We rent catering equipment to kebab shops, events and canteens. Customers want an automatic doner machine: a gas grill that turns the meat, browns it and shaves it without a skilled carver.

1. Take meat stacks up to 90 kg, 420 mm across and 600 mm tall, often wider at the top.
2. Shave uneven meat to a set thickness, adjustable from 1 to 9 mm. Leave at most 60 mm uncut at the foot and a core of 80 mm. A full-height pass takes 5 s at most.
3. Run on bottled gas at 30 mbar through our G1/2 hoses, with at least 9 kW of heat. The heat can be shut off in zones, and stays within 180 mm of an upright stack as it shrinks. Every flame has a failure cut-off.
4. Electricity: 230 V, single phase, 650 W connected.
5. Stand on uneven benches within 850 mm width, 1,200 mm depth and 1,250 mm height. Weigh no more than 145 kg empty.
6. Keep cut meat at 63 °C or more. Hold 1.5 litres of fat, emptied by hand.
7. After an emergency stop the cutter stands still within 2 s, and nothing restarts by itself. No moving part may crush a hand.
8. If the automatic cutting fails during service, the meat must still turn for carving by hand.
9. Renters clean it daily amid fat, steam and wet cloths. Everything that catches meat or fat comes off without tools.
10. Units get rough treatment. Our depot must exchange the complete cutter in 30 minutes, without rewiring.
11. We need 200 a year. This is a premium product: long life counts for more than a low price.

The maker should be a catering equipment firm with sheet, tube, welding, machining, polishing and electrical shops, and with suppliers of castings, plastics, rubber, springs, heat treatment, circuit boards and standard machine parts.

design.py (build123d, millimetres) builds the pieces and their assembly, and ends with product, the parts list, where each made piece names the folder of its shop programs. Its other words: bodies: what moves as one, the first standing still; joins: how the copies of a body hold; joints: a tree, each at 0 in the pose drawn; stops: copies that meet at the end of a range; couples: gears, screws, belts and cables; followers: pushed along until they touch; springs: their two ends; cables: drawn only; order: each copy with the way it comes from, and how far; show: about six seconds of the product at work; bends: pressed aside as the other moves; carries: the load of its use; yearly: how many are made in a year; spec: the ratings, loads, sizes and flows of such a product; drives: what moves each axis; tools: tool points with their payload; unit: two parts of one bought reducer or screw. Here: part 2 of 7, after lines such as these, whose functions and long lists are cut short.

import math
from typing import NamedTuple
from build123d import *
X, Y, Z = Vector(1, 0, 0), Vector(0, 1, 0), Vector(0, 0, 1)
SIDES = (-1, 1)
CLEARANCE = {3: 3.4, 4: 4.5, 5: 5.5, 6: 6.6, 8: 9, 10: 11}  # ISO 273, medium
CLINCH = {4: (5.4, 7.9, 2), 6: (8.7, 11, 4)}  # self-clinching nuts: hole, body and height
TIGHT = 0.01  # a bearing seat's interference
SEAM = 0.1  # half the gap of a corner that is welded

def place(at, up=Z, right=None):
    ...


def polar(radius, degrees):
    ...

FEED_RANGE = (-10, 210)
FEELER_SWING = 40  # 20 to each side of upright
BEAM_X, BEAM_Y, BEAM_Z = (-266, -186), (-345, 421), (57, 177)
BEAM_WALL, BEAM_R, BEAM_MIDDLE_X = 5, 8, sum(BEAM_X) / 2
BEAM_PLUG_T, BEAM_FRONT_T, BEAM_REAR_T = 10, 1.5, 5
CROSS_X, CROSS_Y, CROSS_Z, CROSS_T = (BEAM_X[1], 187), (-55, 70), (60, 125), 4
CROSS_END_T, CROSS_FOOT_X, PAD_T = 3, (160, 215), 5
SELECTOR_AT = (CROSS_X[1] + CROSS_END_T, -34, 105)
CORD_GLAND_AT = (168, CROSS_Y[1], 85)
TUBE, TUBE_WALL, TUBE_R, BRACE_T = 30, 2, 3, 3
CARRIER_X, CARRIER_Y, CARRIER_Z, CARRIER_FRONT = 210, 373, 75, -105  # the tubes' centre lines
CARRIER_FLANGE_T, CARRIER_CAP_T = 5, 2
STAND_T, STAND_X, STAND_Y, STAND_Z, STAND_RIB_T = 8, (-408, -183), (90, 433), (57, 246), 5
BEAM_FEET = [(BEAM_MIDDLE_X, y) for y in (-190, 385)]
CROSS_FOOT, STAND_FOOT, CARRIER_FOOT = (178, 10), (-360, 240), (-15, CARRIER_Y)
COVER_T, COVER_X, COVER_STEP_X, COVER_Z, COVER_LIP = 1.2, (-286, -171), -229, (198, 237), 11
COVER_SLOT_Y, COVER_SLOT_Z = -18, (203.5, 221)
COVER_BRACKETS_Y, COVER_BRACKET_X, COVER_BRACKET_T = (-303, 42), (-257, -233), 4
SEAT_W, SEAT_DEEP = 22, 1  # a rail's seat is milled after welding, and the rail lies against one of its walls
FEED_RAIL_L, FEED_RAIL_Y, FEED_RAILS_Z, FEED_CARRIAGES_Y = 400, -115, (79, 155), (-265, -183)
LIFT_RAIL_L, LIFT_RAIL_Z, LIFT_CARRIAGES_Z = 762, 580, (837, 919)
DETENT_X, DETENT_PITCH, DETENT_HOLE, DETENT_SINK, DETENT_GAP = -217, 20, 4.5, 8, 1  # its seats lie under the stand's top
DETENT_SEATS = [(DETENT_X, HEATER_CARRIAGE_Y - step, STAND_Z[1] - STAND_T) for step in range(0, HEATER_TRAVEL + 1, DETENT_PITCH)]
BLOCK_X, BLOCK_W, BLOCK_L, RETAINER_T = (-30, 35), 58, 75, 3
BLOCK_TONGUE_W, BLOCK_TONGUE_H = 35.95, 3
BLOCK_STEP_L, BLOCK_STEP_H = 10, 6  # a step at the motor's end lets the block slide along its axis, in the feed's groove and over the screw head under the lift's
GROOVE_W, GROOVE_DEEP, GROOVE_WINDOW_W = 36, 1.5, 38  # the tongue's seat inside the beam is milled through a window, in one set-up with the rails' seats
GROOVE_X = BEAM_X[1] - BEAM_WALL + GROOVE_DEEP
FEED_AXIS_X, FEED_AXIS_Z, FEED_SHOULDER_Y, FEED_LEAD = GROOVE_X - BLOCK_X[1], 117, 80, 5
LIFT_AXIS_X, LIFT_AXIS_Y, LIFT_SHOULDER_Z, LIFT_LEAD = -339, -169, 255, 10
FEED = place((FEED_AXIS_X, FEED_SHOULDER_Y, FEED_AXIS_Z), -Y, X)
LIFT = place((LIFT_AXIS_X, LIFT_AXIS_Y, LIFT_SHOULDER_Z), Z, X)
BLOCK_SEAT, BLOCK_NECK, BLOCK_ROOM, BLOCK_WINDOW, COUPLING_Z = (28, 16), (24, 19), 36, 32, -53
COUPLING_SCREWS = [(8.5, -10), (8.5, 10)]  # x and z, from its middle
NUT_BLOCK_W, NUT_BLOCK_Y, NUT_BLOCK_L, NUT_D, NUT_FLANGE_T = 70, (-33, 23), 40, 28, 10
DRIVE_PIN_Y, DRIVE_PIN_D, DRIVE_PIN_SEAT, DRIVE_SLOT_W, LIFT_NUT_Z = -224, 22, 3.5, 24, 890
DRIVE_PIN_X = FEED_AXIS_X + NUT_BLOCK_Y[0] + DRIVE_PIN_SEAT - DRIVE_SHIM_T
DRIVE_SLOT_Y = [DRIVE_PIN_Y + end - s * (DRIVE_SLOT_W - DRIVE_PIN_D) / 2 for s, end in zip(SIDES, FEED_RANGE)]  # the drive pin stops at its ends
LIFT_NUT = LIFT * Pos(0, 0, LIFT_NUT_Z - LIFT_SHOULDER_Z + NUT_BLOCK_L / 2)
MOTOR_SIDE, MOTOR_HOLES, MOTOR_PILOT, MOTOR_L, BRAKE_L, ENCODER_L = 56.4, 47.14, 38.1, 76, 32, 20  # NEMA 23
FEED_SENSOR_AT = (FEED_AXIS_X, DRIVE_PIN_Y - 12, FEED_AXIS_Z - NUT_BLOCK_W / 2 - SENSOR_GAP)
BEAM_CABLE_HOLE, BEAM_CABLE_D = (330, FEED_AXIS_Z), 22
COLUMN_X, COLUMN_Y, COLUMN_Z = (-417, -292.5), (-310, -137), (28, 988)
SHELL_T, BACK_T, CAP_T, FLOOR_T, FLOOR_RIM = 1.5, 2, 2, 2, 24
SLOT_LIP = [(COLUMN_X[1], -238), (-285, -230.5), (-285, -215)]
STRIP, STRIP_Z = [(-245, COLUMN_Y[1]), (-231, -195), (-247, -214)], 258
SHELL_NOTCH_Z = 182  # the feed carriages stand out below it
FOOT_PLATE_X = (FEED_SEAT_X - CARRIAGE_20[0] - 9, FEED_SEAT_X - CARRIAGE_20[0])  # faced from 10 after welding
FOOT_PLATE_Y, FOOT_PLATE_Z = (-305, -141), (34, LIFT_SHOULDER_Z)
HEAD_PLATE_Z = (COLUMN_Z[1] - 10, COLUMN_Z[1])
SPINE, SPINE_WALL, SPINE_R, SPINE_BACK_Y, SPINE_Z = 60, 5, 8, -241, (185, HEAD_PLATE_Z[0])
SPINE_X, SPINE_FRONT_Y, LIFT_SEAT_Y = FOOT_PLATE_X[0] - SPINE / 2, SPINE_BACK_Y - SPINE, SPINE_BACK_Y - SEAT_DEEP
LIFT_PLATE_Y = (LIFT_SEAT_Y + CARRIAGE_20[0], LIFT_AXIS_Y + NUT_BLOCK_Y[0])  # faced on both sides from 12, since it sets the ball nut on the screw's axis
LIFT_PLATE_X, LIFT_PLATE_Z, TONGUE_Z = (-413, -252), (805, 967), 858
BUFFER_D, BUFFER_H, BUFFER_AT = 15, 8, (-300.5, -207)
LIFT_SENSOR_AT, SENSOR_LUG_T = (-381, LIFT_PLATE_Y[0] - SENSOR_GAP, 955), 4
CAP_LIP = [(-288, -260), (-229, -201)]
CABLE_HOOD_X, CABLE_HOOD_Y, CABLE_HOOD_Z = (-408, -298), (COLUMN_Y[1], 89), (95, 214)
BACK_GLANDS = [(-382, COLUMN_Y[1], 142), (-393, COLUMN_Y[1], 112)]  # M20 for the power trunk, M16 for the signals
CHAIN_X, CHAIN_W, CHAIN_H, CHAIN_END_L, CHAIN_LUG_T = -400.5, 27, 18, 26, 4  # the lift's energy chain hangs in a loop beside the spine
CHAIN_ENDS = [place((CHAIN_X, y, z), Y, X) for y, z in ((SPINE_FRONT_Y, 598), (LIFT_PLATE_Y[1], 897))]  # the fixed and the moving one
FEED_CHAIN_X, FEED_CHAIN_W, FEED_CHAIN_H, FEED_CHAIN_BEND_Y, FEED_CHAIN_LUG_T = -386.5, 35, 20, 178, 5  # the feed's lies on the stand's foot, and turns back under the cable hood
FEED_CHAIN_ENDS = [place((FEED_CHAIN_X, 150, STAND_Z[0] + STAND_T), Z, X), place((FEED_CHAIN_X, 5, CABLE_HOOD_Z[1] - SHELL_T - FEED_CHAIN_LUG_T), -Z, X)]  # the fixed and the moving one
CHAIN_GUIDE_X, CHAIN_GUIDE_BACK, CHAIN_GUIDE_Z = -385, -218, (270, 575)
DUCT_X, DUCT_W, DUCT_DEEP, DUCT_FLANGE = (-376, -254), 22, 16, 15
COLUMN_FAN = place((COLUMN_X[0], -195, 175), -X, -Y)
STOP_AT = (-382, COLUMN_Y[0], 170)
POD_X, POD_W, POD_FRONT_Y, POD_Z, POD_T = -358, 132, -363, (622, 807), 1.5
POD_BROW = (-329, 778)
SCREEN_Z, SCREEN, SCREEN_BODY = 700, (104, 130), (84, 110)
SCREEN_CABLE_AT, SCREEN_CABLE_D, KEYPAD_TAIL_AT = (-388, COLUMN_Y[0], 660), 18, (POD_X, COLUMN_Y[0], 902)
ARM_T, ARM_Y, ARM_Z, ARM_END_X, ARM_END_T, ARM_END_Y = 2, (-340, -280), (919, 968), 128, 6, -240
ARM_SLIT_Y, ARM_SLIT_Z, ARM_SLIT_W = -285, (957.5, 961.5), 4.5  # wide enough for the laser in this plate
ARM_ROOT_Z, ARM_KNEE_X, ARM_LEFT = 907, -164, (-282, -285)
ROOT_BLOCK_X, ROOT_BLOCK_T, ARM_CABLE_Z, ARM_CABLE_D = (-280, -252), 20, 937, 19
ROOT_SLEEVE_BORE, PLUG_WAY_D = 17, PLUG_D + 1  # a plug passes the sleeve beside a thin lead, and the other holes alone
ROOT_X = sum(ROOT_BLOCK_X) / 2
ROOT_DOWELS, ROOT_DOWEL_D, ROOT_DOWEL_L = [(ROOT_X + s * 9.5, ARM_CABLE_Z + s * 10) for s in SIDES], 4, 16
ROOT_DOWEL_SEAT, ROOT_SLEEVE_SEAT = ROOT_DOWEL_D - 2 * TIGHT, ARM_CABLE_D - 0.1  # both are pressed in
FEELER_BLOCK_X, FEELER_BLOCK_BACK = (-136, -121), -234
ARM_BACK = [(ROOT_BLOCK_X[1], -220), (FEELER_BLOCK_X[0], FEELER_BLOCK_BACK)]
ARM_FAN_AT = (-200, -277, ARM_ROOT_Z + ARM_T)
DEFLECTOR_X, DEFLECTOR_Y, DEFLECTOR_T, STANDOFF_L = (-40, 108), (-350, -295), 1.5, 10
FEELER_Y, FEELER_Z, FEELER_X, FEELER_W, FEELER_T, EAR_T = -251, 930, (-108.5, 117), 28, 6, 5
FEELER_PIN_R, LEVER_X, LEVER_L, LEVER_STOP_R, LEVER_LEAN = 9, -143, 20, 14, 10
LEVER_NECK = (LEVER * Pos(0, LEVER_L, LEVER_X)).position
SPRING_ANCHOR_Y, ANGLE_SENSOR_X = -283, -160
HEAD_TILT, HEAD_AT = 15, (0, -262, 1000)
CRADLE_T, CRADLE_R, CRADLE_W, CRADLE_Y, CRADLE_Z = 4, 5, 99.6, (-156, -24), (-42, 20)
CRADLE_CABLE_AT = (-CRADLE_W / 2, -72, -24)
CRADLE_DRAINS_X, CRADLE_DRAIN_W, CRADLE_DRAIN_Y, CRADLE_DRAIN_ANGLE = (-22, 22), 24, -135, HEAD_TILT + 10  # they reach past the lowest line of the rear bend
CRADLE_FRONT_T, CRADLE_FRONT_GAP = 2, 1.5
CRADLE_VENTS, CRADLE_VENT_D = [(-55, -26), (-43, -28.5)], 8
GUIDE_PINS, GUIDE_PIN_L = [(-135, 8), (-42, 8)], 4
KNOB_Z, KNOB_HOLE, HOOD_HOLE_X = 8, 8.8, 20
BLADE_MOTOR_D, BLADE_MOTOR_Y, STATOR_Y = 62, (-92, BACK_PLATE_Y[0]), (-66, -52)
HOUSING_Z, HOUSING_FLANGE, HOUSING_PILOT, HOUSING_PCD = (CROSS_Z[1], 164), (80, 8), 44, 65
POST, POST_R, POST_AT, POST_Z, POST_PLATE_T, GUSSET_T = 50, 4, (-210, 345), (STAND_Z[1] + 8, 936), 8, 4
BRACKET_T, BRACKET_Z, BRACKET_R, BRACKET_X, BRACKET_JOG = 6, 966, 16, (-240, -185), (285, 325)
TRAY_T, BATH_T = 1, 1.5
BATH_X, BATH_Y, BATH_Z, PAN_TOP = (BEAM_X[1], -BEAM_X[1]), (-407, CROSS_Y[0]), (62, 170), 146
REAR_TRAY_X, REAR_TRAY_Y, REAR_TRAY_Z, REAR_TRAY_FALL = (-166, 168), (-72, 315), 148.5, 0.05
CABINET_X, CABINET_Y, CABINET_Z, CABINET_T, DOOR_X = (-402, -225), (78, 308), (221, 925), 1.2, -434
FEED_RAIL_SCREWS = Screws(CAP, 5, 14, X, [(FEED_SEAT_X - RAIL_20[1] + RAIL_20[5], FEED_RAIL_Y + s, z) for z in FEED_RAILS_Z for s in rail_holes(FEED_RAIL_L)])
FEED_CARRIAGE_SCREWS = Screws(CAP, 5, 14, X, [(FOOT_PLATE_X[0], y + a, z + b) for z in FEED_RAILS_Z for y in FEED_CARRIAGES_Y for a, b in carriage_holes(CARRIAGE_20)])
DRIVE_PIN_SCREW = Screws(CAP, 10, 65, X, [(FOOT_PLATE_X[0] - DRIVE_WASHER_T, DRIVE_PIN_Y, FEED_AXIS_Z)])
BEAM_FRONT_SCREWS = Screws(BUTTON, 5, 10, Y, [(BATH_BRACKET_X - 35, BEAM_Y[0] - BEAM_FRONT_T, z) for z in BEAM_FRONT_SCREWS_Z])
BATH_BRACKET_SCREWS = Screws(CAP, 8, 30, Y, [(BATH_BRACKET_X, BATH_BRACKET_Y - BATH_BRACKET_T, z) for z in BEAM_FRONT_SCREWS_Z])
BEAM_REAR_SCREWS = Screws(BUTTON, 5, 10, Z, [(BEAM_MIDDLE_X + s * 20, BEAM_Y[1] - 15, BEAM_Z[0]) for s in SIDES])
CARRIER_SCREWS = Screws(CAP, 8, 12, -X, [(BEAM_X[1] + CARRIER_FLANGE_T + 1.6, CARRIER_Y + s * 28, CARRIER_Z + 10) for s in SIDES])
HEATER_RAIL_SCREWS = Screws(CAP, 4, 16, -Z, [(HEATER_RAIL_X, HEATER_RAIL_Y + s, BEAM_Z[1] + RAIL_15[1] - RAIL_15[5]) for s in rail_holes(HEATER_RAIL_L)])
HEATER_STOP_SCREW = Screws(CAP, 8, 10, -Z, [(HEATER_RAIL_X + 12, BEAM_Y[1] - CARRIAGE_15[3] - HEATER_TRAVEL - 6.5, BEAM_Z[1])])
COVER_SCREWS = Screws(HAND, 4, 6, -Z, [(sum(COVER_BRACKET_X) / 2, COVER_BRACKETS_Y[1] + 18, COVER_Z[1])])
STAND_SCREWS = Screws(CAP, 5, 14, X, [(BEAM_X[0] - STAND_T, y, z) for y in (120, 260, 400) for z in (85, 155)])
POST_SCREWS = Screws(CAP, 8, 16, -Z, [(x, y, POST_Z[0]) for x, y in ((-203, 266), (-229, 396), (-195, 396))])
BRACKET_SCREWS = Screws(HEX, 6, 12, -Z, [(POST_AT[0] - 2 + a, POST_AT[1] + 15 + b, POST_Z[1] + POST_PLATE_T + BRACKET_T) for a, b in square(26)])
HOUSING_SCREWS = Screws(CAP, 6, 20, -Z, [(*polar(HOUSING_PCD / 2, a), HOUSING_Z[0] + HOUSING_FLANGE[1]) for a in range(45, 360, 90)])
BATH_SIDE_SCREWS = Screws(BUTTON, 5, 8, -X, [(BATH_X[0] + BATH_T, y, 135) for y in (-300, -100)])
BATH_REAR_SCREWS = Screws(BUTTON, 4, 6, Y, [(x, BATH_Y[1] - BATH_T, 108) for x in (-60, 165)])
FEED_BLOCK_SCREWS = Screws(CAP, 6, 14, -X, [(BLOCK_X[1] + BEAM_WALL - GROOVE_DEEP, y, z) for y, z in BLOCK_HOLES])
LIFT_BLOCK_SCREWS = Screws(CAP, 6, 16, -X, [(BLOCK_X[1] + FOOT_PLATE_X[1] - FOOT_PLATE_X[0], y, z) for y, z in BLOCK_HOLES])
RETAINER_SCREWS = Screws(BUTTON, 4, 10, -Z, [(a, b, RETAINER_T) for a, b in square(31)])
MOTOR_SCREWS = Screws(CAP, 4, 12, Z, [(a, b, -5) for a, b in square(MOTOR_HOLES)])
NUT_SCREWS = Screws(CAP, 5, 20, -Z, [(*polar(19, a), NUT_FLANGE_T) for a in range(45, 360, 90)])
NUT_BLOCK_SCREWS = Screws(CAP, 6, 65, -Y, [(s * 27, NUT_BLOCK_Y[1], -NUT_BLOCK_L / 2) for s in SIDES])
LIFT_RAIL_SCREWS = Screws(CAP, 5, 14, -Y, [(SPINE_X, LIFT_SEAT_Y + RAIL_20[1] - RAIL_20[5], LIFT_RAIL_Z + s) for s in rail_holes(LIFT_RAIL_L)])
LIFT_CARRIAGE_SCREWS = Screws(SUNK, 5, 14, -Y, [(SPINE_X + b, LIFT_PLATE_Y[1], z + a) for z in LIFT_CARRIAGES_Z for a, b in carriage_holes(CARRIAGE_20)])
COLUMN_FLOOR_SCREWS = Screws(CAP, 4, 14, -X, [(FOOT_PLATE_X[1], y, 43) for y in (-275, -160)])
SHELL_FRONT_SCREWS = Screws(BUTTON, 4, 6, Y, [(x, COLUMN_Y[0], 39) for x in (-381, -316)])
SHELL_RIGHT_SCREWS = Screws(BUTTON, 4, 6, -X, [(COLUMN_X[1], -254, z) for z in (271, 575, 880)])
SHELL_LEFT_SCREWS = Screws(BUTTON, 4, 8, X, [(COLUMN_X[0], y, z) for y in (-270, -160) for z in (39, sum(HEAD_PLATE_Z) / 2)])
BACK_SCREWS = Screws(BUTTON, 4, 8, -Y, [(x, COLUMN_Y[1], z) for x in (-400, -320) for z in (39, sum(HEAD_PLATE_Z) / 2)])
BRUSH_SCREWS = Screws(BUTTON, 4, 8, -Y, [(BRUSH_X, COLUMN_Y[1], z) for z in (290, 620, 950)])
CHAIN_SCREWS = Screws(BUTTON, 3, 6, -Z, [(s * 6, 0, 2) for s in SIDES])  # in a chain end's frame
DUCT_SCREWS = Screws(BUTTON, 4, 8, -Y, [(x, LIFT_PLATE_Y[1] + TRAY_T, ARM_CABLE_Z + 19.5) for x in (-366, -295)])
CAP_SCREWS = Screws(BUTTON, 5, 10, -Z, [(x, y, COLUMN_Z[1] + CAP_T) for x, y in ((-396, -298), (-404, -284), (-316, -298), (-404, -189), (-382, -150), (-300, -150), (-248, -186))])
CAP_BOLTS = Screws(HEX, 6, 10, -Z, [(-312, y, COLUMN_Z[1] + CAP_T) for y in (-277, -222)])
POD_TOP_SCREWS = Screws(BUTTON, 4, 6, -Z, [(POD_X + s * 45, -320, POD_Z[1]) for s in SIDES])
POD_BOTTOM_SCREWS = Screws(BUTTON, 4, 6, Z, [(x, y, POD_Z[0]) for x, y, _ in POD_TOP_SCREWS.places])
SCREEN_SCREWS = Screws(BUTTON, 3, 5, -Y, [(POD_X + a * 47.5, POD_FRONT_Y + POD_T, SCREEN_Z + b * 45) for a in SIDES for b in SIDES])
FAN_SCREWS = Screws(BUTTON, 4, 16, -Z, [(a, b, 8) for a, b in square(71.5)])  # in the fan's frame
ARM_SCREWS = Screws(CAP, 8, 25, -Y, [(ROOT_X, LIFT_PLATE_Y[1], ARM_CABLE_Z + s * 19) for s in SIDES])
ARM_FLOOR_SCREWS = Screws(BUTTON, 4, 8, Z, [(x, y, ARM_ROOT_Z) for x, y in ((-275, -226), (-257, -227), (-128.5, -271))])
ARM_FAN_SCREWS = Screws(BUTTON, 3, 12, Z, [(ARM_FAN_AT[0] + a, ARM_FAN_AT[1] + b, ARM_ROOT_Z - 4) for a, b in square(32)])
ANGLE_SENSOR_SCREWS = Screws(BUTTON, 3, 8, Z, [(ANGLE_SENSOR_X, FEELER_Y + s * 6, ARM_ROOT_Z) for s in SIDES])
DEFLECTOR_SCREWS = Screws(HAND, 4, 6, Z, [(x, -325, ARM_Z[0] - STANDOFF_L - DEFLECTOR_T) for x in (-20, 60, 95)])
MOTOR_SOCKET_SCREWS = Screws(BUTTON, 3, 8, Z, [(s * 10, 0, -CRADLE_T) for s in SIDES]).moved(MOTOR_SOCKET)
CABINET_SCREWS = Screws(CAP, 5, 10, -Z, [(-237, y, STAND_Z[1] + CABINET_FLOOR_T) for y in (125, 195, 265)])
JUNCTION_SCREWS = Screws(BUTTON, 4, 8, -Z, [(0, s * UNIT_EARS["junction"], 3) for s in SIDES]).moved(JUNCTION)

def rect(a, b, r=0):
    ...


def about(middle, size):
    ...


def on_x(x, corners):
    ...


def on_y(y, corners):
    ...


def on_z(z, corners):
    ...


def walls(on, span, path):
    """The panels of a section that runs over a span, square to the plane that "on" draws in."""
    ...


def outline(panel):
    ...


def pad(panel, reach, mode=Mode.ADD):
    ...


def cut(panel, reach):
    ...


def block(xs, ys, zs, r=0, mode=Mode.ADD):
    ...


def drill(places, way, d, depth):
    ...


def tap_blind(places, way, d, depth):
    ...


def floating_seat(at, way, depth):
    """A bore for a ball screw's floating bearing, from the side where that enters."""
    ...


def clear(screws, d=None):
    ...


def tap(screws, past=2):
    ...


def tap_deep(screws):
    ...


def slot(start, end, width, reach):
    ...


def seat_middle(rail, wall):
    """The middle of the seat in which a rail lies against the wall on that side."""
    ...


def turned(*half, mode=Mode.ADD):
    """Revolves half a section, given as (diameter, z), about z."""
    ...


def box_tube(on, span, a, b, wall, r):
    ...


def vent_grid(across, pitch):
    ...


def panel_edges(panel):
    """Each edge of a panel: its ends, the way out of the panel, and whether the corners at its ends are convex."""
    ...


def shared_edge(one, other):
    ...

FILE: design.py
def fold(t, side, *panels, r=None):
    """Sheet of thickness t on that side of its panels. Each panel is bent, at the inner radius r, from the first one that it meets; where it meets others, a seam is left."""
    r = r or (t if t < 3 else math.ceil(t * (1.25 if t < 6 else 1.5)))
    edges, normals = map(list, zip(*map(panel_edges, panels)))
    faces, bends = [outline(panel) for panel in panels], []
    normals[0] *= math.copysign(1, normals[0].dot(side))
    for j in range(1, len(panels)):
        meetings = [(i, met) for i in range(j) if (met := shared_edge(edges[i], edges[j]))]
        for i, (start, end, edge, mate) in meetings:
            along, angle, is_bend = (end - start).normalized(), edge[2].get_angle(-mate[2]), i == meetings[0][0]
            pivot, inward = mate[2].cross(edge[2]).normalized(), mate[2].dot(normals[i]) < 0
            setback = (r * is_bend + t * inward) * math.tan(math.radians(angle / 2)) + (0 if is_bend else SEAM)
            for k, (a, b, out, convex_a, convex_b) in ((i, edge), (j, mate)):
                tips = []
                for tip, way in ((start, -along), (end, along)):
                    free = (convex_a and (tip - a).length < 1e-3) or (convex_b and (tip - b).length < 1e-3)
                    tips.append(tip + way * (3 * setback if free else 0))
                    if is_bend and not free:  # bend relief
                        wide, deep = way * max(t, 1.5), out * -(setback + t)
                        faces[k] = faces[k].cut(Face(Wire.make_polygon([tip + out, tip + out + wide, tip + wide + deep, tip + deep]))).faces()[0]
                faces[k] = faces[k].cut(Face(Wire.make_polygon([tips[0] + out, tips[1] + out, tips[1] - out * setback, tips[0] - out * setback]))).faces().sort_by(SortBy.AREA)[-1]
            if is_bend:
                normals[j] = normals[i].rotate(Axis((0, 0, 0), pivot), angle)
                bends.append((i, j, start - edge[2] * setback, start - mate[2] * setback, along, pivot, angle, inward))
    solids = [Solid.extrude(face, normal * t) for face, normal in zip(faces, normals)]
    for i, j, root, far, along, pivot, angle, inward in bends:
        spans = [[sorted((e @ u - line).dot(along) for u in (0, 1)) for e in faces[k].edges() if all((e @ u - line).cross(along).length < 1e-3 for u in (0, 0.5, 1))] for k, line in ((i, root), (j, far))]
        low, high = max(((max(a[0], b[0]), min(a[1], b[1])) for a in spans[0] for b in spans[1]), key=lambda s: s[1] - s[0])
        a, b, thick = root + along * low, root + along * high, normals[i] * t
        solids.append(Solid.revolve(Face(Wire.make_polygon([a, b, b + thick, a + thick])), angle, Axis(root + normals[i] * (r + t if inward else -r), pivot)))
    add(solids[0].fuse(*solids[1:], tol=1e-4))


def tray(t, xs, ys, floor, rim):
    """A floor with four walls, up or down to the rim."""
    zs = (floor, rim)
    fold(t, Z * (rim - floor), on_z(floor, rect(xs, ys)), *[on_y(y, rect(xs, zs)) for y in ys], *[on_x(x, rect(ys, zs)) for x in xs])


# ---------------------------------------------------------------- base

FEED_SEATS = [[(BEAM_X[0], y, seat_middle(z, -s)) for y in about(FEED_RAIL_Y, FEED_RAIL_L)] for s, z in zip(SIDES, FEED_RAILS_Z)]
GROOVE_ENDS = [(GROOVE_X, y, FEED_AXIS_Z) for y in (FEED_SHOULDER_Y, FEED_SHOULDER_Y + BLOCK_L)]


def make_beam():
    with BuildPart() as beam:
        box_tube(on_y, BEAM_Y, BEAM_X, BEAM_Z, BEAM_WALL, BEAM_R)
        slot(*[(BEAM_X[0], y, FEED_AXIS_Z) for y in DRIVE_SLOT_Y], DRIVE_SLOT_W, X * BEAM_WALL)
        for ends in FEED_SEATS:
            slot(*ends, SEAT_W, X * SEAT_DEEP)
        slot(*[(BEAM_X[0], y, z) for _, y, z in GROOVE_ENDS], GROOVE_WINDOW_W, X * BEAM_WALL)
        slot(*GROOVE_ENDS, GROOVE_W, -X * GROOVE_DEEP)
        for screws in (FEED_RAIL_SCREWS, CARRIER_SCREWS, HEATER_RAIL_SCREWS, HEATER_STOP_SCREW, STAND_SCREWS, BATH_SIDE_SCREWS):
            tap(screws)
        clear(FEED_BLOCK_SCREWS.moved(FEED))
        clear(BEAM_REAR_SCREWS)
        drill([(*at, BEAM_Z[0]) for at in BEAM_FEET], Z, 10, BEAM_WALL)
        drill([(*FEED_SENSOR_AT[:2], BEAM_Z[0])], Z, 8, BEAM_WALL)
        drill([(BEAM_X[0], *BEAM_CABLE_HOLE)], X, BEAM_CABLE_D, BEAM_WALL)
        drill([(FEED_AXIS_X + x, FEED_SHOULDER_Y - COUPLING_Z - z, BEAM_Z[0]) for x, z in COUPLING_SCREWS], Z, 9, BEAM_WALL)  # a key reaches the coupling through these
    return beam.part


def make_beam_plug():
    """Closes the beam's front, and seats the feed screw's floating bearing"""
    inset = BEAM_WALL + 0.2
    with BuildPart() as plug:
        pad(on_y(BEAM_Y[0], rect((BEAM_X[0] + inset, BEAM_X[1] - inset), (BEAM_Z[0] + inset, BEAM_Z[1] - inset), 4)), Y * BEAM_PLUG_T)
        floating_seat((FEED_AXIS_X, BEAM_Y[0] + BEAM_PLUG_T, FEED_AXIS_Z), -Y, BEAM_PLUG_T)
        tap(BEAM_FRONT_SCREWS)
        tap(BATH_BRACKET_SCREWS)
    return plug.part


def make_beam_front():
    with BuildPart() as front:
        pad(on_y(BEAM_Y[0], rect((BEAM_X[0], BEAM_X[1] - 0.5), (BEAM_Z[0], BATH_Z[1] - 1), 3)), -Y * BEAM_FRONT_T)
        clear(BEAM_FRONT_SCREWS)
        clear(BATH_BRACKET_SCREWS)
    return front.part


def make_beam_rear():
    """Closes the beam's back, and stops the heater's carriage"""
    floor, top, step = BEAM_Z[0] + BEAM_WALL, BEAM_Z[1] + 20, COVER_STEP_X - 4
    (left, right), face, tongue = BEAM_X, BEAM_Y[1] + BEAM_REAR_T, about(BEAM_MIDDLE_X, 62)
    with BuildPart() as rear:
        fold(BEAM_REAR_T, -Y, on_y(face, [(left, floor, 2), (right, floor, 2), (right, BEAM_Z[1], 3), (step, BEAM_Z[1], 3), (step, top, 3), (left, top, 3)]), on_z(floor, rect(tongue, (BEAM_Y[1] - 24, face))))
        tap(BEAM_REAR_SCREWS)
    return rear.part


def make_cross_member():
    with BuildPart() as member:
        front, top, rear = walls(on_x, CROSS_X, [(CROSS_Y[0], CROSS_Z[0]), (CROSS_Y[0], CROSS_Z[1]), (CROSS_Y[1], CROSS_Z[1]), (CROSS_Y[1], CROSS_Z[0])])
        fold(CROSS_T, -Z, top, front, rear)
        drill([(0, 0, CROSS_Z[1])], -Z, HOUSING_PILOT + 0.3, CROSS_T)
        clear(HOUSING_SCREWS)
        tap(BATH_REAR_SCREWS)
        drill([CORD_GLAND_AT], -Y, 16.3, CROSS_T)
    return member.part


def make_cross_end():
    with BuildPart() as end:
        pad(on_x(CROSS_X[1], rect(CROSS_Y, CROSS_Z, 2)), X * CROSS_END_T)
        drill([SELECTOR_AT], -X, 22.3, CROSS_END_T)
    return end.part


def make_cross_foot():
    """Takes the right foot; the carrier's front lies on it"""
    with BuildPart() as foot:
        block(CROSS_FOOT_X, CROSS_Y, (CROSS_Z[0] - PAD_T, CROSS_Z[0]), 4)
        drill([(*CROSS_FOOT, CROSS_Z[0])], -Z, 10, PAD_T)
    return foot.part


def tray_floor(y):
    return REAR_TRAY_Z + (y - REAR_TRAY_Y[0]) * REAR_TRAY_FALL


def make_tray_bearer():
    front, back = CROSS_Y[0] + 10, REAR_TRAY_Y[1] - 40
    with BuildPart() as bearer:
        pad(on_x(-BRACE_T / 2, [(front, CROSS_Z[1]), (CROSS_Y[1] + 20, CROSS_Z[1]), (back, tray_floor(back) - 14, 3), (back, tray_floor(back), 3), (front, tray_floor(front), 3)]), X * BRACE_T)
    return bearer.part


def make_cover_bracket():
    top = COVER_Z[1] - COVER_T
    with BuildPart() as bracket:  # its tab fills the cover's upper step
        fold(COVER_BRACKET_T, Y, on_y(0, rect(COVER_BRACKET_X, (BEAM_Z[1], top))), on_z(top, rect((COVER_X[0] + 2.5, COVER_STEP_X - 2.5), (0, 28))))
        tap(COVER_SCREWS.moved(Pos(0, -COVER_BRACKETS_Y[1])))
    return bracket.part


def make_feed_cover():
    """The stepped cover over the feed: it sheds fat into the trays."""
    left, right = COVER_X
    low, top = COVER_Z
    short, stub = CABINET_Y[0] - 4, COVER_STEP_X - 14
    with BuildPart() as cover:
        fold(COVER_T, -X, on_x(COVER_STEP_X, rect(BEAM_Y, COVER_Z)),
             on_z(top, [(COVER_STEP_X, BEAM_Y[0]), (COVER_STEP_X, BEAM_Y[1]), (stub, BEAM_Y[1]), (stub, short), (left, short), (left, BEAM_Y[0])]),
             on_x(left, rect((BEAM_Y[0], short), (top - COVER_LIP, top))),
             on_z(low, rect((COVER_STEP_X, right), BEAM_Y)),
             on_x(right, rect(BEAM_Y, (low - COVER_LIP, low))))
        cut(on_x(COVER_STEP_X, rect((COVER_SLOT_Y, BEAM_Y[1] + 10), COVER_SLOT_Z, 4)), -X * COVER_T)
        clear(COVER_SCREWS)
    return cover.part


def make_carrier_side():
    corner = CARRIER_Y + TUBE / 2
    with BuildPart() as tube:
        box_tube(on_y, (CARRIER_FRONT, corner), about(CARRIER_X, TUBE), about(CARRIER_Z, TUBE), TUBE_WALL, TUBE_R)
        split(bisect_by=Plane((CARRIER_X, CARRIER_Y, 0), z_dir=(1, -1, 0)))
    return tube.part


def make_carrier_back():
    with BuildPart() as tube:
        box_tube(on_x, (BEAM_X[1] + CARRIER_FLANGE_T, CARRIER_X + TUBE / 2), about(CARRIER_Y, TUBE), about(CARRIER_Z, TUBE), TUBE_WALL, TUBE_R)
        split(bisect_by=Plane((CARRIER_X, CARRIER_Y, 0), z_dir=(-1, 1, 0)))
        drill([(*CARRIER_FOOT, CARRIER_Z - TUBE / 2)], Z, 12, TUBE_WALL)
    return tube.part


def make_carrier_flange():
    with BuildPart() as flange:
        pad(on_x(BEAM_X[1], rect(about(CARRIER_Y, 84), (BEAM_Z[0], CARRIER_Z + 26), 5)), X * CARRIER_FLANGE_T)
        clear(CARRIER_SCREWS)
    return flange.part


def make_carrier_cap():
    (left, right), (low, top) = about(CARRIER_X, TUBE), about(CARRIER_Z, TUBE)
    with BuildPart() as cap:
        pad(on_y(CARRIER_FRONT, [(left, low, 2), (right, low, 2), (right, top), (right - 6, top + 6), (left + 6, top + 6), (left, top)]), -Y * CARRIER_CAP_T)
    return cap.part


def make_foot_pad():
    with BuildPart() as plate:
        block(about(0, 36), about(0, 20), (-PAD_T, 0), 3)
        drill([(0, 0, 0)], -Z, 10, PAD_T)
    return plate.part


def make_cabinet_stand():
    web, chain_end = BEAM_X[0] - STAND_T, FEED_CHAIN_BEND_Y + FEED_RANGE[1] / 2
    with BuildPart() as stand:
        fold(STAND_T, X, on_x(web, rect(STAND_Y, (STAND_Z[0] + STAND_T, STAND_Z[1]))),
             on_z(STAND_Z[1], rect((web, STAND_X[1]), STAND_Y)),
             on_z(STAND_Z[0] + STAND_T, [(web, STAND_Y[0]), (web, STAND_Y[1]), (web - 36, STAND_Y[1]), (STAND_FOOT[0] - 20, chain_end, 10), (STAND_X[0], chain_end, 10), (STAND_X[0], STAND_Y[0] + 30, 10), (web - 36, STAND_Y[0])]))
        clear(STAND_SCREWS)
        tap(POST_SCREWS)
        tap(CABINET_SCREWS)
        tap(CHAIN_SCREWS.moved(FEED_CHAIN_ENDS[0]), 4)
        with Locations(*[place(at, -Z) for at in DETENT_SEATS]):
            CounterSinkHole(DETENT_HOLE / 2, DETENT_SINK / 2, STAND_T, 90)
        drill([(*STAND_FOOT, STAND_Z[0])], Z, 10, STAND_T)
        drill([(web, *BEAM_CABLE_HOLE)], X, BEAM_CABLE_D + 14, STAND_T)
    return stand.part


def make_stand_rib():
    """Closes the stand's angle behind the beam, so that the post doesn't sway"""
    web, top, low = BEAM_X[0], STAND_Z[1] - STAND_T, STAND_Z[0] + 25
    with BuildPart() as rib:
        pad(on_y(STAND_Y[1] - 1, [(web, low), (web + 15, low, 4), (STAND_X[1], top - 20, 6), (STAND_X[1], top), (web + 14, top), (web, top - 14)]), -Y * STAND_RIB_T)
    return rib.part


def make_post():
    with BuildPart() as post:
        box_tube(on_z, POST_Z, about(POST_AT[0], POST), about(POST_AT[1], POST), TUBE_WALL, POST_R)
    return post.part


def make_post_foot():
    left, right, neck = POST_AT[0] - POST / 2 - 6, STAND_X[1] + 3, CABINET_Y[1] + 4
    with BuildPart() as foot:
        pad(on_z(STAND_Z[1], [(CABINET_X[1] + 3, 250, 5), (right, 250, 5), (right, 408, 5), (left, 408, 5), (left, neck, 3), (CABINET_X[1] + 3, neck)]), Z * POST_PLATE_T)
        clear(POST_SCREWS)
        drill([(*POST_AT, STAND_Z[1])], Z, 12, POST_PLATE_T)  # vent
    return foot.part


def make_post_gusset():
    face = POST_AT[1] - POST / 2
    with BuildPart() as gusset:
        pad(on_x(POST_AT[0] + 16, [(face - 40, POST_Z[0]), (face, POST_Z[0]), (face, POST_Z[0] + 80), (face - 5, POST_Z[0] + 80), (face - 40, POST_Z[0] + 8)]), X * GUSSET_T)
    return gusset.part


def make_post_top():
    with BuildPart() as top:
        block((BRACKET_X[0], BRACKET_X[1] + 2), (POST_AT[1] - POST / 2 - 2, POST_AT[1] + 42), (POST_Z[1], POST_Z[1] + POST_PLATE_T), 4)
        tap(BRACKET_SCREWS)
    return top.part


def make_top_bracket():
    left, right = BRACKET_X
    seat, r = POST_Z[1] + POST_PLATE_T + BRACKET_T, BRACKET_R
    with BuildPart() as bracket:
        fold(BRACKET_T, -Z, on_z(BRACKET_Z, [(r, -r, r - 0.5), (r, r, r - 0.5), (-76, r, 8), (right, BRACKET_JOG[0] - 45, 40), (right, BRACKET_JOG[0]), (left, BRACKET_JOG[0]), (left, BRACKET_JOG[0] - 55, 60), (-100, -r, 22)]),
             *walls(on_x, BRACKET_X, [(BRACKET_JOG[0], BRACKET_Z), (BRACKET_JOG[1], seat), (POST_AT[1] + 42, seat)]))
        drill([(0, 0, BRACKET_Z)], -Z, 12, BRACKET_T)
        clear(BRACKET_SCREWS)
    return bracket.part


# ---------------------------------------------------------------- ball screw drives


def make_motor_block():
    with BuildPart() as motor_block:
        block((BLOCK_X[0], BLOCK_X[1] - BLOCK_TONGUE_H), about(0, BLOCK_W), (-BLOCK_L, 0))
        block((0, BLOCK_X[1]), about(0, BLOCK_TONGUE_W), (-BLOCK_L, 0))
        chamfer(motor_block.edges().filter_by(Axis.Z).group_by(Axis.X)[-1], 0.5)
        block((BLOCK_X[1] - BLOCK_STEP_H, BLOCK_X[1]), about(0, BLOCK_W), (-BLOCK_L, BLOCK_STEP_L - BLOCK_L), mode=Mode.SUBTRACT)
        drill([(0, 0, 0)], -Z, *BLOCK_SEAT)  # two 6001 bearings
        drill([(0, 0, 0)], -Z, *BLOCK_NECK)
        drill([(0, 0, -BLOCK_L)], Z, BLOCK_ROOM, BLOCK_L - BLOCK_NECK[1])
        drill([(0, 0, -BLOCK_L)], Z, MOTOR_PILOT + 0.1, 3)  # NEMA 23 pilot
        drill([(0, BLOCK_W / 2, COUPLING_Z)], -Y, BLOCK_WINDOW, BLOCK_W)  # reaches the coupling's screws
        chamfer([e for e in motor_block.edges().filter_by(GeomType.CIRCLE) if round(e.center().Z) in (0, -BLOCK_L)], 0.5)
        tap_deep(RETAINER_SCREWS)
        tap_deep(MOTOR_SCREWS.moved(Pos(0, 0, -BLOCK_L)))
        tap_deep(FEED_BLOCK_SCREWS)
    return motor_block.part


def make_bearing_retainer():
    with BuildPart() as retainer:
        block(about(0, 46), about(0, 46), (0, RETAINER_T), 6)
        drill([(0, 0, 0)], Z, 23, RETAINER_T)
        clear(RETAINER_SCREWS)
    return retainer.part


def make_nut_block():
    with BuildPart() as nut_block:
        block(about(0, NUT_BLOCK_W), NUT_BLOCK_Y, (-NUT_BLOCK_L, 0))
        drill([(0, 0, 0)], -Z, NUT_D + 0.1, NUT_BLOCK_L)
        chamfer(nut_block.edges().filter_by(GeomType.CIRCLE).sort_by(Axis.Z)[-1], 0.5)
        tap_deep(NUT_SCREWS)
        clear(NUT_BLOCK_SCREWS)
        side = (0, NUT_BLOCK_Y[0], -NUT_BLOCK_L / 2)
        drill([side], Y, DRIVE_PIN_SCREW.d, -NUT_BLOCK_Y[0])
        drill([side], Y, DRIVE_PIN_D - 3 * TIGHT, DRIVE_PIN_SEAT)  # the feed's drive pin is drawn in here by an M10 screw
    return nut_block.part


def make_drive_pin():
    length, bore = DRIVE_PIN_X - FOOT_PLATE_X[1], CLEARANCE[DRIVE_PIN_SCREW.d]
    with BuildPart() as pin:
        turned((bore, 0), (DRIVE_PIN_D - 1, 0), (DRIVE_PIN_D, 0.5), (DRIVE_PIN_D, length - 0.5), (DRIVE_PIN_D - 1, length), (bore, length))
    return pin.part


# ---------------------------------------------------------------- column

COLUMN_INSIDE_X, COLUMN_INSIDE_Y = (COLUMN_X[0] + SHELL_T, COLUMN_X[1] - SHELL_T), (COLUMN_Y[0] + SHELL_T, COLUMN_Y[1] - BACK_T)
LIFT_SEAT = [(seat_middle(SPINE_X, 1), SPINE_BACK_Y, z) for z in (SPINE_Z[0], LIFT_RAIL_Z + LIFT_RAIL_L / 2)]


def make_spine():
    with BuildPart() as spine:
        box_tube(on_z, SPINE_Z, about(SPINE_X, SPINE), (SPINE_FRONT_Y, SPINE_BACK_Y), SPINE_WALL, SPINE_R)
        slot(*LIFT_SEAT, SEAT_W, -Y * SEAT_DEEP)
        tap(LIFT_RAIL_SCREWS)
        tap(JUNCTION_SCREWS)
        tap(SHELL_RIGHT_SCREWS, STANDOFF_L + 2)
    return spine.part


def make_column_foot():
    with BuildPart() as foot:
        pad(on_x(FOOT_PLATE_X[0], rect(FOOT_PLATE_Y, FOOT_PLATE_Z, 4)), X * (FOOT_PLATE_X[1] - FOOT_PLATE_X[0]))
        for screws in (FEED_CARRIAGE_SCREWS, DRIVE_PIN_SCREW, LIFT_BLOCK_SCREWS.moved(LIFT), COLUMN_FLOOR_SCREWS):
            clear(screws)
        tap_blind([(*BUFFER_AT, FOOT_PLATE_Z[1])], -Z, 4, 8)
    return foot.part


def make_column_head():
    (left, right), (front, back) = COLUMN_INSIDE_X, COLUMN_INSIDE_Y
    with BuildPart() as head:
        pad(on_z(HEAD_PLATE_Z[0], [(left, front, 4), (right - 0.5, front, 4), (right - 0.5, -214), (-262, -214, 4), (-237, -190, 6), (-249, back, 4), (left, back, 2)]), Z * (HEAD_PLATE_Z[1] - HEAD_PLATE_Z[0]))
        floating_seat((LIFT_AXIS_X, LIFT_AXIS_Y, HEAD_PLATE_Z[0]), Z, HEAD_PLATE_Z[1] - HEAD_PLATE_Z[0])
        drill([(*BUFFER_AT, HEAD_PLATE_Z[1])], -Z, 4, 10)
        tap(CAP_SCREWS)
        tap(CAP_BOLTS)
        tap_deep(SHELL_LEFT_SCREWS)
        tap_deep(BACK_SCREWS)
    return head.part


def make_sensor_lug():
    x, _, z = LIFT_SENSOR_AT
    with BuildPart() as lug:
        pad(on_y(SPINE_BACK_Y - 8, [(SPINE_X - SPINE / 2, z - 12), (SPINE_X - SPINE / 2, z + 12), (x - 12, z + 12, 4), (x - 12, z - 12, 4)]), -Y * SENSOR_LUG_T)
        drill([LIFT_SENSOR_AT], -Y, 8, 50)
    return lug.part

def make_chain_lug():
    fixed = CHAIN_ENDS[0]
    with BuildPart() as lug:
        pad(on_y(SPINE_FRONT_Y, rect((CHAIN_X - CHAIN_W / 2, SPINE_X), about(fixed.position.Z, CHAIN_END_L), 3)), -Y * CHAIN_LUG_T)
        tap(CHAIN_SCREWS.moved(fixed))
    return lug.part


def make_feed_chain_lug():
    with BuildPart() as lug:  # under the cable hood's roof
        block(about(0, FEED_CHAIN_W), about(0, CHAIN_END_L), (-FEED_CHAIN_LUG_T, 0), 3)
        tap(CHAIN_SCREWS)
    return lug.part


def make_chain_guide():
    """The chain runs along its outside; the column's fixed leads lie between it and the spine"""
    front = SPINE_FRONT_Y - SHELL_T
    with BuildPart() as guide:
        fold(SHELL_T, X, *walls(on_z, CHAIN_GUIDE_Z, [(CHAIN_GUIDE_X, CHAIN_GUIDE_BACK), (CHAIN_GUIDE_X, front), (SPINE_X, front)]))
    return guide.part


def make_lift_plate():
    (left, right), (low, top), edge = LIFT_PLATE_X, LIFT_PLATE_Z, FOOT_PLATE_X[0] - 5
    waist, ledge = SPINE_X - 26, CHAIN_ENDS[1].position.Z - CHAIN_END_L / 2
    with BuildPart() as plate:
        pad(on_y(LIFT_PLATE_Y[0], [(waist, low, 4), (edge, low, 4), (edge, TONGUE_Z), (-288, TONGUE_Z, 4), (-288, ARM_ROOT_Z, 6), (right, ARM_ROOT_Z, 3), (right, top, 3), (left, top, 4), (left, ledge, 4),
                                   (CHAIN_GUIDE_X + 3, ledge, 4), (waist, TONGUE_Z - 12, 4)]), Y * (LIFT_PLATE_Y[1] - LIFT_PLATE_Y[0]))
        clear(LIFT_CARRIAGE_SCREWS)
        clear(ARM_SCREWS)
        tap(NUT_BLOCK_SCREWS.moved(LIFT_NUT))
        tap(CHAIN_SCREWS.moved(CHAIN_ENDS[1]), 6)
        tap(DUCT_SCREWS, 4)
        drill([(ROOT_X, LIFT_PLATE_Y[1], ARM_CABLE_Z)], -Y, ARM_CABLE_D + 0.5, 10)
        drill(on_y(LIFT_PLATE_Y[1], ROOT_DOWELS), -Y, ROOT_DOWEL_D + 2 * TIGHT, 10)
    return plate.part


def make_cable_duct():
    """Takes the arm's cables from the chain past the ball screw"""
    seat, (low, top) = LIFT_PLATE_Y[1], about(ARM_CABLE_Z, DUCT_W)
    web = seat + DUCT_DEEP
    with BuildPart() as duct:
        under, back, over = walls(on_x, DUCT_X, [(seat + SEAM, low), (web, low), (web, top), (seat + TRAY_T, top)])
        fold(TRAY_T, -Y, back, under, over, on_x(DUCT_X[1], rect((seat + SEAM, web), (low, top))), on_y(seat + TRAY_T, rect((DUCT_X[0], ROOT_X - 12), (top, top + DUCT_FLANGE))))
        clear(DUCT_SCREWS)
    return duct.part


def make_column_floor():
    with BuildPart() as floor:
        tray(FLOOR_T, (COLUMN_INSIDE_X[0], FOOT_PLATE_X[0]), COLUMN_INSIDE_Y, COLUMN_Z[0], COLUMN_Z[0] + FLOOR_RIM)
        for screws in (COLUMN_FLOOR_SCREWS, SHELL_FRONT_SCREWS, SHELL_LEFT_SCREWS, BACK_SCREWS):
            clear(screws, CLINCH[4][0])
    return floor.part


def fan_opening(frame, t):
    drill([(frame * Pos(a, b)).position for a, b in vent_grid(66, 11)], X, 8.5, t)
    clear(FAN_SCREWS.moved(frame))


def make_column_shell():
    (left, right), (front, back), (low, top) = COLUMN_X, COLUMN_Y, COLUMN_Z
    step = SLOT_LIP[0][1]
    with BuildPart() as shell:
        fold(SHELL_T, Y, on_y(front, rect(COLUMN_X, COLUMN_Z)),
             on_x(left, rect(COLUMN_Y, COLUMN_Z)),
             on_x(right, rect((front, step), (SHELL_NOTCH_Z, top))),
             *walls(on_z, (STRIP_Z, top), SLOT_LIP), r=2)
        for screws in (SHELL_FRONT_SCREWS, SHELL_RIGHT_SCREWS, SHELL_LEFT_SCREWS):
            clear(screws)
        drill([STOP_AT], Y, 22.3, SHELL_T)
        drill([SCREEN_CABLE_AT], Y, SCREEN_CABLE_D, SHELL_T)  # the screen's cable
        drill([KEYPAD_TAIL_AT], Y, PLUG_WAY_D, SHELL_T)  # the keypad's tail
        fan_opening(COLUMN_FAN, SHELL_T)
    return shell.part


def make_column_back():
    left, (low, top) = COLUMN_INSIDE_X[0] + 0.2, COLUMN_Z
    with BuildPart() as back:
        fold(BACK_T, -Y, on_y(COLUMN_Y[1], [(left, low), (COLUMN_X[1], low), (COLUMN_X[1], STRIP_Z), (STRIP[0][0], STRIP_Z), (STRIP[0][0], top), (left, top)]),
             *walls(on_z, (STRIP_Z, top), STRIP[:2]),
             *walls(on_z, (STRIP_Z, HEAD_PLATE_Z[0] - 1), STRIP[1:]))
        clear(BACK_SCREWS)
        clear(BRUSH_SCREWS)
        for at, d in zip(BACK_GLANDS, (20.3, 16.3)):
            drill([at], -Y, d, BACK_T)
    return back.part


def make_cable_hood():
    """Covers the feed's energy chain, and slides under the cabinet."""
    (left, right), (low, top) = CABLE_HOOD_X, CABLE_HOOD_Z
    with BuildPart() as hood:
        one, roof, other = walls(on_y, CABLE_HOOD_Y, [(left, low), (left, top), (right, top), (right, low)])
        fold(SHELL_T, -Z, roof, one, other)
    return hood.part


def make_column_cap():
    (left, right), (front, back), top = COLUMN_X, COLUMN_Y, COLUMN_Z[1] + CAP_T
    (ax, ay), (bx, by) = CAP_LIP
    out, drop, taper = 10, 8, 7
    with BuildPart() as cap:
        fold(CAP_T, -Z, on_z(top, [(left, front, 5), (right, front, 3), (right, ay - 4.5), (ax, ay), (bx, by), (STRIP[0][0], back, 2), (left + 4, back, 2), (left + 4, back - 18), (left, back - 24)]),
             [(ax, ay, top), (ax + out + taper, ay - out + taper, top - drop), (bx + out - taper, by - out - taper, top - drop), (bx, by, top)])
        clear(CAP_SCREWS)
        clear(CAP_BOLTS)
        drill([(-322, -252, top)], -Z, 7, CAP_T)
    return cap.part


def make_pod_bracket():
    span, low, top = about(POD_X, 108), POD_Z[0] + POD_T, POD_Z[1] - POD_T
    with BuildPart() as bracket:
        under, web, over = walls(on_x, span, [(POD_BROW[0] + 2, low), (COLUMN_Y[0], low), (COLUMN_Y[0], top), (POD_BROW[0] + 2, top)])
        fold(FLOOR_T, -Y, web, under, over)
        cut(on_y(COLUMN_Y[0], rect(about(POD_X, 86), (low + 8, top - 30), 5)), -Y * FLOOR_T)
        for screws in (POD_TOP_SCREWS, POD_BOTTOM_SCREWS):
            clear(screws, CLINCH[4][0])
    return bracket.part


def make_pod():
    span, (low, top), back = about(POD_X, POD_W), POD_Z, COLUMN_Y[0] - 0.2
    side = [(back, low), (POD_FRONT_Y, low), (POD_FRONT_Y, POD_BROW[1]), (POD_BROW[0], top), (back, top)]
    with BuildPart() as pod:
        under, front, brow, roof = walls(on_x, span, side)
        fold(POD_T, Y, front, under, brow, roof, *[on_x(x, side) for x in span])
        cut(on_y(POD_FRONT_Y, rect(about(POD_X, SCREEN_BODY[0] + 1), about(SCREEN_Z, SCREEN_BODY[1] + 1), 2)), Y * POD_T)
        for screws in (POD_TOP_SCREWS, POD_BOTTOM_SCREWS, SCREEN_SCREWS):
            clear(screws)
    return pod.part


# ---------------------------------------------------------------- arm

ARM_INSIDE_Z = (ARM_ROOT_Z + ARM_T, ARM_Z[1] - ARM_T)
ROOT_BLOCK_Y = (LIFT_PLATE_Y[0] - ROOT_BLOCK_T, LIFT_PLATE_Y[0])
LEVER_STOPS = [polar(LEVER_STOP_R, 90 + LEVER_LEAN + a) for a in (math.degrees(math.asin(4 / LEVER_STOP_R)), -FEELER_SWING - math.degrees(math.asin(4 / LEVER_STOP_R)))]
FEELER_DOWELS = [(FEELER_Y + a, FEELER_Z + b) for a, b in LEVER_STOPS] + [(SPRING_ANCHOR_Y, LEVER_NECK.Z)]


def cradle_floor(y):
    """The height of the cradle's underside."""
    return HEAD_AT[2] + (y - HEAD_AT[1]) * math.tan(math.radians(HEAD_TILT)) + CRADLE_Z[0] / math.cos(math.radians(HEAD_TILT))


def make_arm_root():
    knee, corner, edge = (ARM_KNEE_X, ARM_Y[0]), (ARM_LEFT[0], ARM_BACK[0][1]), -CRADLE_W / 2 - SEAM
    skirt = (ARM_ROOT_Z, ARM_Z[1])
    with BuildPart() as root:
        fold(ARM_T, -Z, on_z(ARM_Z[1], [ARM_LEFT, knee, (edge, ARM_Y[0]), (edge, ARM_Y[1]), (FEELER_BLOCK_X[1], ARM_Y[1]), (FEELER_BLOCK_X[1], FEELER_BLOCK_BACK), *ARM_BACK[::-1], corner]),
             *walls(on_z, skirt, [corner, ARM_LEFT, knee]),
             *walls(on_z, skirt, [(ARM_BACK[0][0] + 0.5, ARM_BACK[0][1] - 0.5 * (ARM_BACK[0][1] - ARM_BACK[1][1]) / (ARM_BACK[1][0] - ARM_BACK[0][0])), (ARM_BACK[1][0] - 0.5, ARM_BACK[1][1] + 0.5 * (ARM_BACK[0][1] - ARM_BACK[1][1]) / (ARM_BACK[1][0] - ARM_BACK[0][0]))]))
    return root.part


def make_arm_beam():
    (front, back), low, top = ARM_Y, ARM_Z[0], ARM_INSIDE_Z[1]
    start, notch = ARM_KNEE_X + 1, about(0, CRADLE_W + 2 * SEAM)
    with BuildPart() as beam:  # its front wall is welded to the root's skirt at the knee, its back wall to the feeler block, and both to the root's top
        fold(ARM_T, Z, on_z(low, [(start, front), (ARM_END_X, front), (ARM_END_X, back), (FEELER_BLOCK_X[1], back), (FEELER_BLOCK_X[1], back - 8), (start, back - 25)]),
             on_y(front, rect((start, ARM_END_X), (low, top))),
             on_y(back, rect((FEELER_BLOCK_X[1], ARM_END_X), (low, top))))
        for y in (front, back - ARM_T):
            cut(on_y(y, rect(notch, (cradle_floor(y), top))), Y * ARM_T)
        drill(on_z(low, [at[:2] for at in DEFLECTOR_SCREWS.places]), Z, CLINCH[4][0], ARM_T)
    return beam.part


def make_arm_top():
    with BuildPart() as top:
        block((CRADLE_W / 2 + SEAM, ARM_END_X), ARM_Y, (ARM_INSIDE_Z[1], ARM_Z[1]))
    return top.part


def make_arm_end():
    with BuildPart() as end:
        pad(on_x(ARM_END_X, rect((ARM_Y[0], ARM_END_Y), (ARM_Z[0] - 1, ARM_Z[1]), 2)), X * ARM_END_T)
        drill([(ARM_END_X, FEELER_Y, FEELER_Z)], X, 10.5, ARM_END_T)
        slot(*[(ARM_END_X, ARM_SLIT_Y, z) for z in ARM_SLIT_Z], ARM_SLIT_W, X * ARM_END_T)
    return end.part


def make_root_block():
    with BuildPart() as root:
        pad(on_y(ROOT_BLOCK_Y[0], rect((ROOT_BLOCK_X[0] + SEAM, ROOT_BLOCK_X[1]), ARM_INSIDE_Z, 3)), Y * ROOT_BLOCK_T)
        drill([(ROOT_X, ROOT_BLOCK_Y[0], ARM_CABLE_Z)], Y, ROOT_SLEEVE_SEAT, ROOT_BLOCK_T)
        drill(on_y(ROOT_BLOCK_Y[0], ROOT_DOWELS), Y, ROOT_DOWEL_SEAT, ROOT_BLOCK_T)
        tap(ARM_SCREWS, 6)
        tap_deep(ARM_FLOOR_SCREWS)
    return root.part


def make_feeler_block():
    t = FEELER_BLOCK_X[1] - FEELER_BLOCK_X[0]
    with BuildPart() as side:
        pad(on_x(FEELER_BLOCK_X[0], rect((SPRING_ANCHOR_Y - 4.5, FEELER_BLOCK_BACK), ARM_INSIDE_Z, 1)), X * t)
        drill([(FEELER_BLOCK_X[0], FEELER_Y, FEELER_Z)], X, 16 - TIGHT, t)  # two flanged 688 bearings
        drill(on_x(FEELER_BLOCK_X[0], FEELER_DOWELS), X, 4, t)
        tap_deep(ARM_FLOOR_SCREWS)
    return side.part


def make_arm_floor():
    inset = ARM_T + 0.5
    with BuildPart() as floor:
        pad(on_z(ARM_ROOT_Z, [(ARM_LEFT[0] + inset, ARM_LEFT[1] + 2, 2), (ARM_KNEE_X, ARM_Y[0] + 3.5, 2), (ARM_KNEE_X, ARM_Y[1] - 4), (FEELER_BLOCK_X[1], ARM_Y[1] - 4, 2), (FEELER_BLOCK_X[1], FEELER_BLOCK_BACK - inset, 2), (ARM_BACK[1][0], FEELER_BLOCK_BACK - inset), (ARM_BACK[0][0], ARM_BACK[0][1] - inset), (ARM_BACK[0][0], ROOT_BLOCK_Y[1] - 5, 2), (ARM_LEFT[0] + inset, ROOT_BLOCK_Y[1] - 5, 2)]), Z * ARM_T)
        drill([ARM_FAN_AT], -Z, 34, ARM_T)
        for screws in (ARM_FLOOR_SCREWS, ARM_FAN_SCREWS, ANGLE_SENSOR_SCREWS):
            clear(screws)
    return floor.part


def make_deflector():
    with BuildPart() as deflector:
        block(DEFLECTOR_X, DEFLECTOR_Y, (ARM_Z[0] - STANDOFF_L - DEFLECTOR_T, ARM_Z[0] - STANDOFF_L), 3)
        clear(DEFLECTOR_SCREWS)
    return deflector.part


def make_cradle():
    """The cutting unit slides on its sides; the thickness screw's nut sits in its end."""
    span, bend = about(0, CRADLE_W), Vector(CRADLE_Y[0], CRADLE_Z[0]) + Vector(1, 1) * (CRADLE_T + CRADLE_R)
    inner, outer = (tuple(bend + polar(r, 270 - CRADLE_DRAIN_ANGLE))[:2] for r in (CRADLE_R - 2, CRADLE_R + CRADLE_T + 2))
    with BuildPart() as cradle:
        fold(CRADLE_T, Z, on_z(CRADLE_Z[0], rect(span, CRADLE_Y)), *[on_x(x, rect(CRADLE_Y, CRADLE_Z)) for x in span], on_y(CRADLE_Y[0], rect(span, CRADLE_Z)), r=CRADLE_R)
        for x in CRADLE_DRAINS_X:
            cut(on_x(x - CRADLE_DRAIN_W / 2, [inner, outer, (CRADLE_DRAIN_Y, outer[1]), (CRADLE_DRAIN_Y, inner[1])]), X * CRADLE_DRAIN_W)
        drill([(span[0], y, z) for y, z in GUIDE_PINS], X, 4, CRADLE_W)
        drill([(0, CRADLE_Y[0], KNOB_Z)], Y, CLINCH[6][0], CRADLE_T)
        drill([CRADLE_CABLE_AT], X, PLUG_WAY_D, CRADLE_T)  # the motor's cable
        clear(MOTOR_SOCKET_SCREWS)
        drill(on_x(span[0], CRADLE_VENTS), X, CRADLE_VENT_D, CRADLE_T)  # the arm's fan blows through these onto the motor
    return cradle.part


def make_cradle_front():
    """Closes the cradle round the motor, against the fat that the blade throws"""
    (left, right), (low, top), face = about(0, CRADLE_W), CRADLE_Z, CRADLE_Y[1]
    with BuildPart() as front:
        pad(on_y(face, [(left, low, CRADLE_T + CRADLE_R), (right, low, CRADLE_T + CRADLE_R), (right, top, 2), (left, top, 2)]), Y * CRADLE_FRONT_T)
        slot((0, face, 0), (0, face, top + 1), BLADE_MOTOR_D + 2 * CRADLE_FRONT_GAP, Y * CRADLE_FRONT_T)
    return front.part
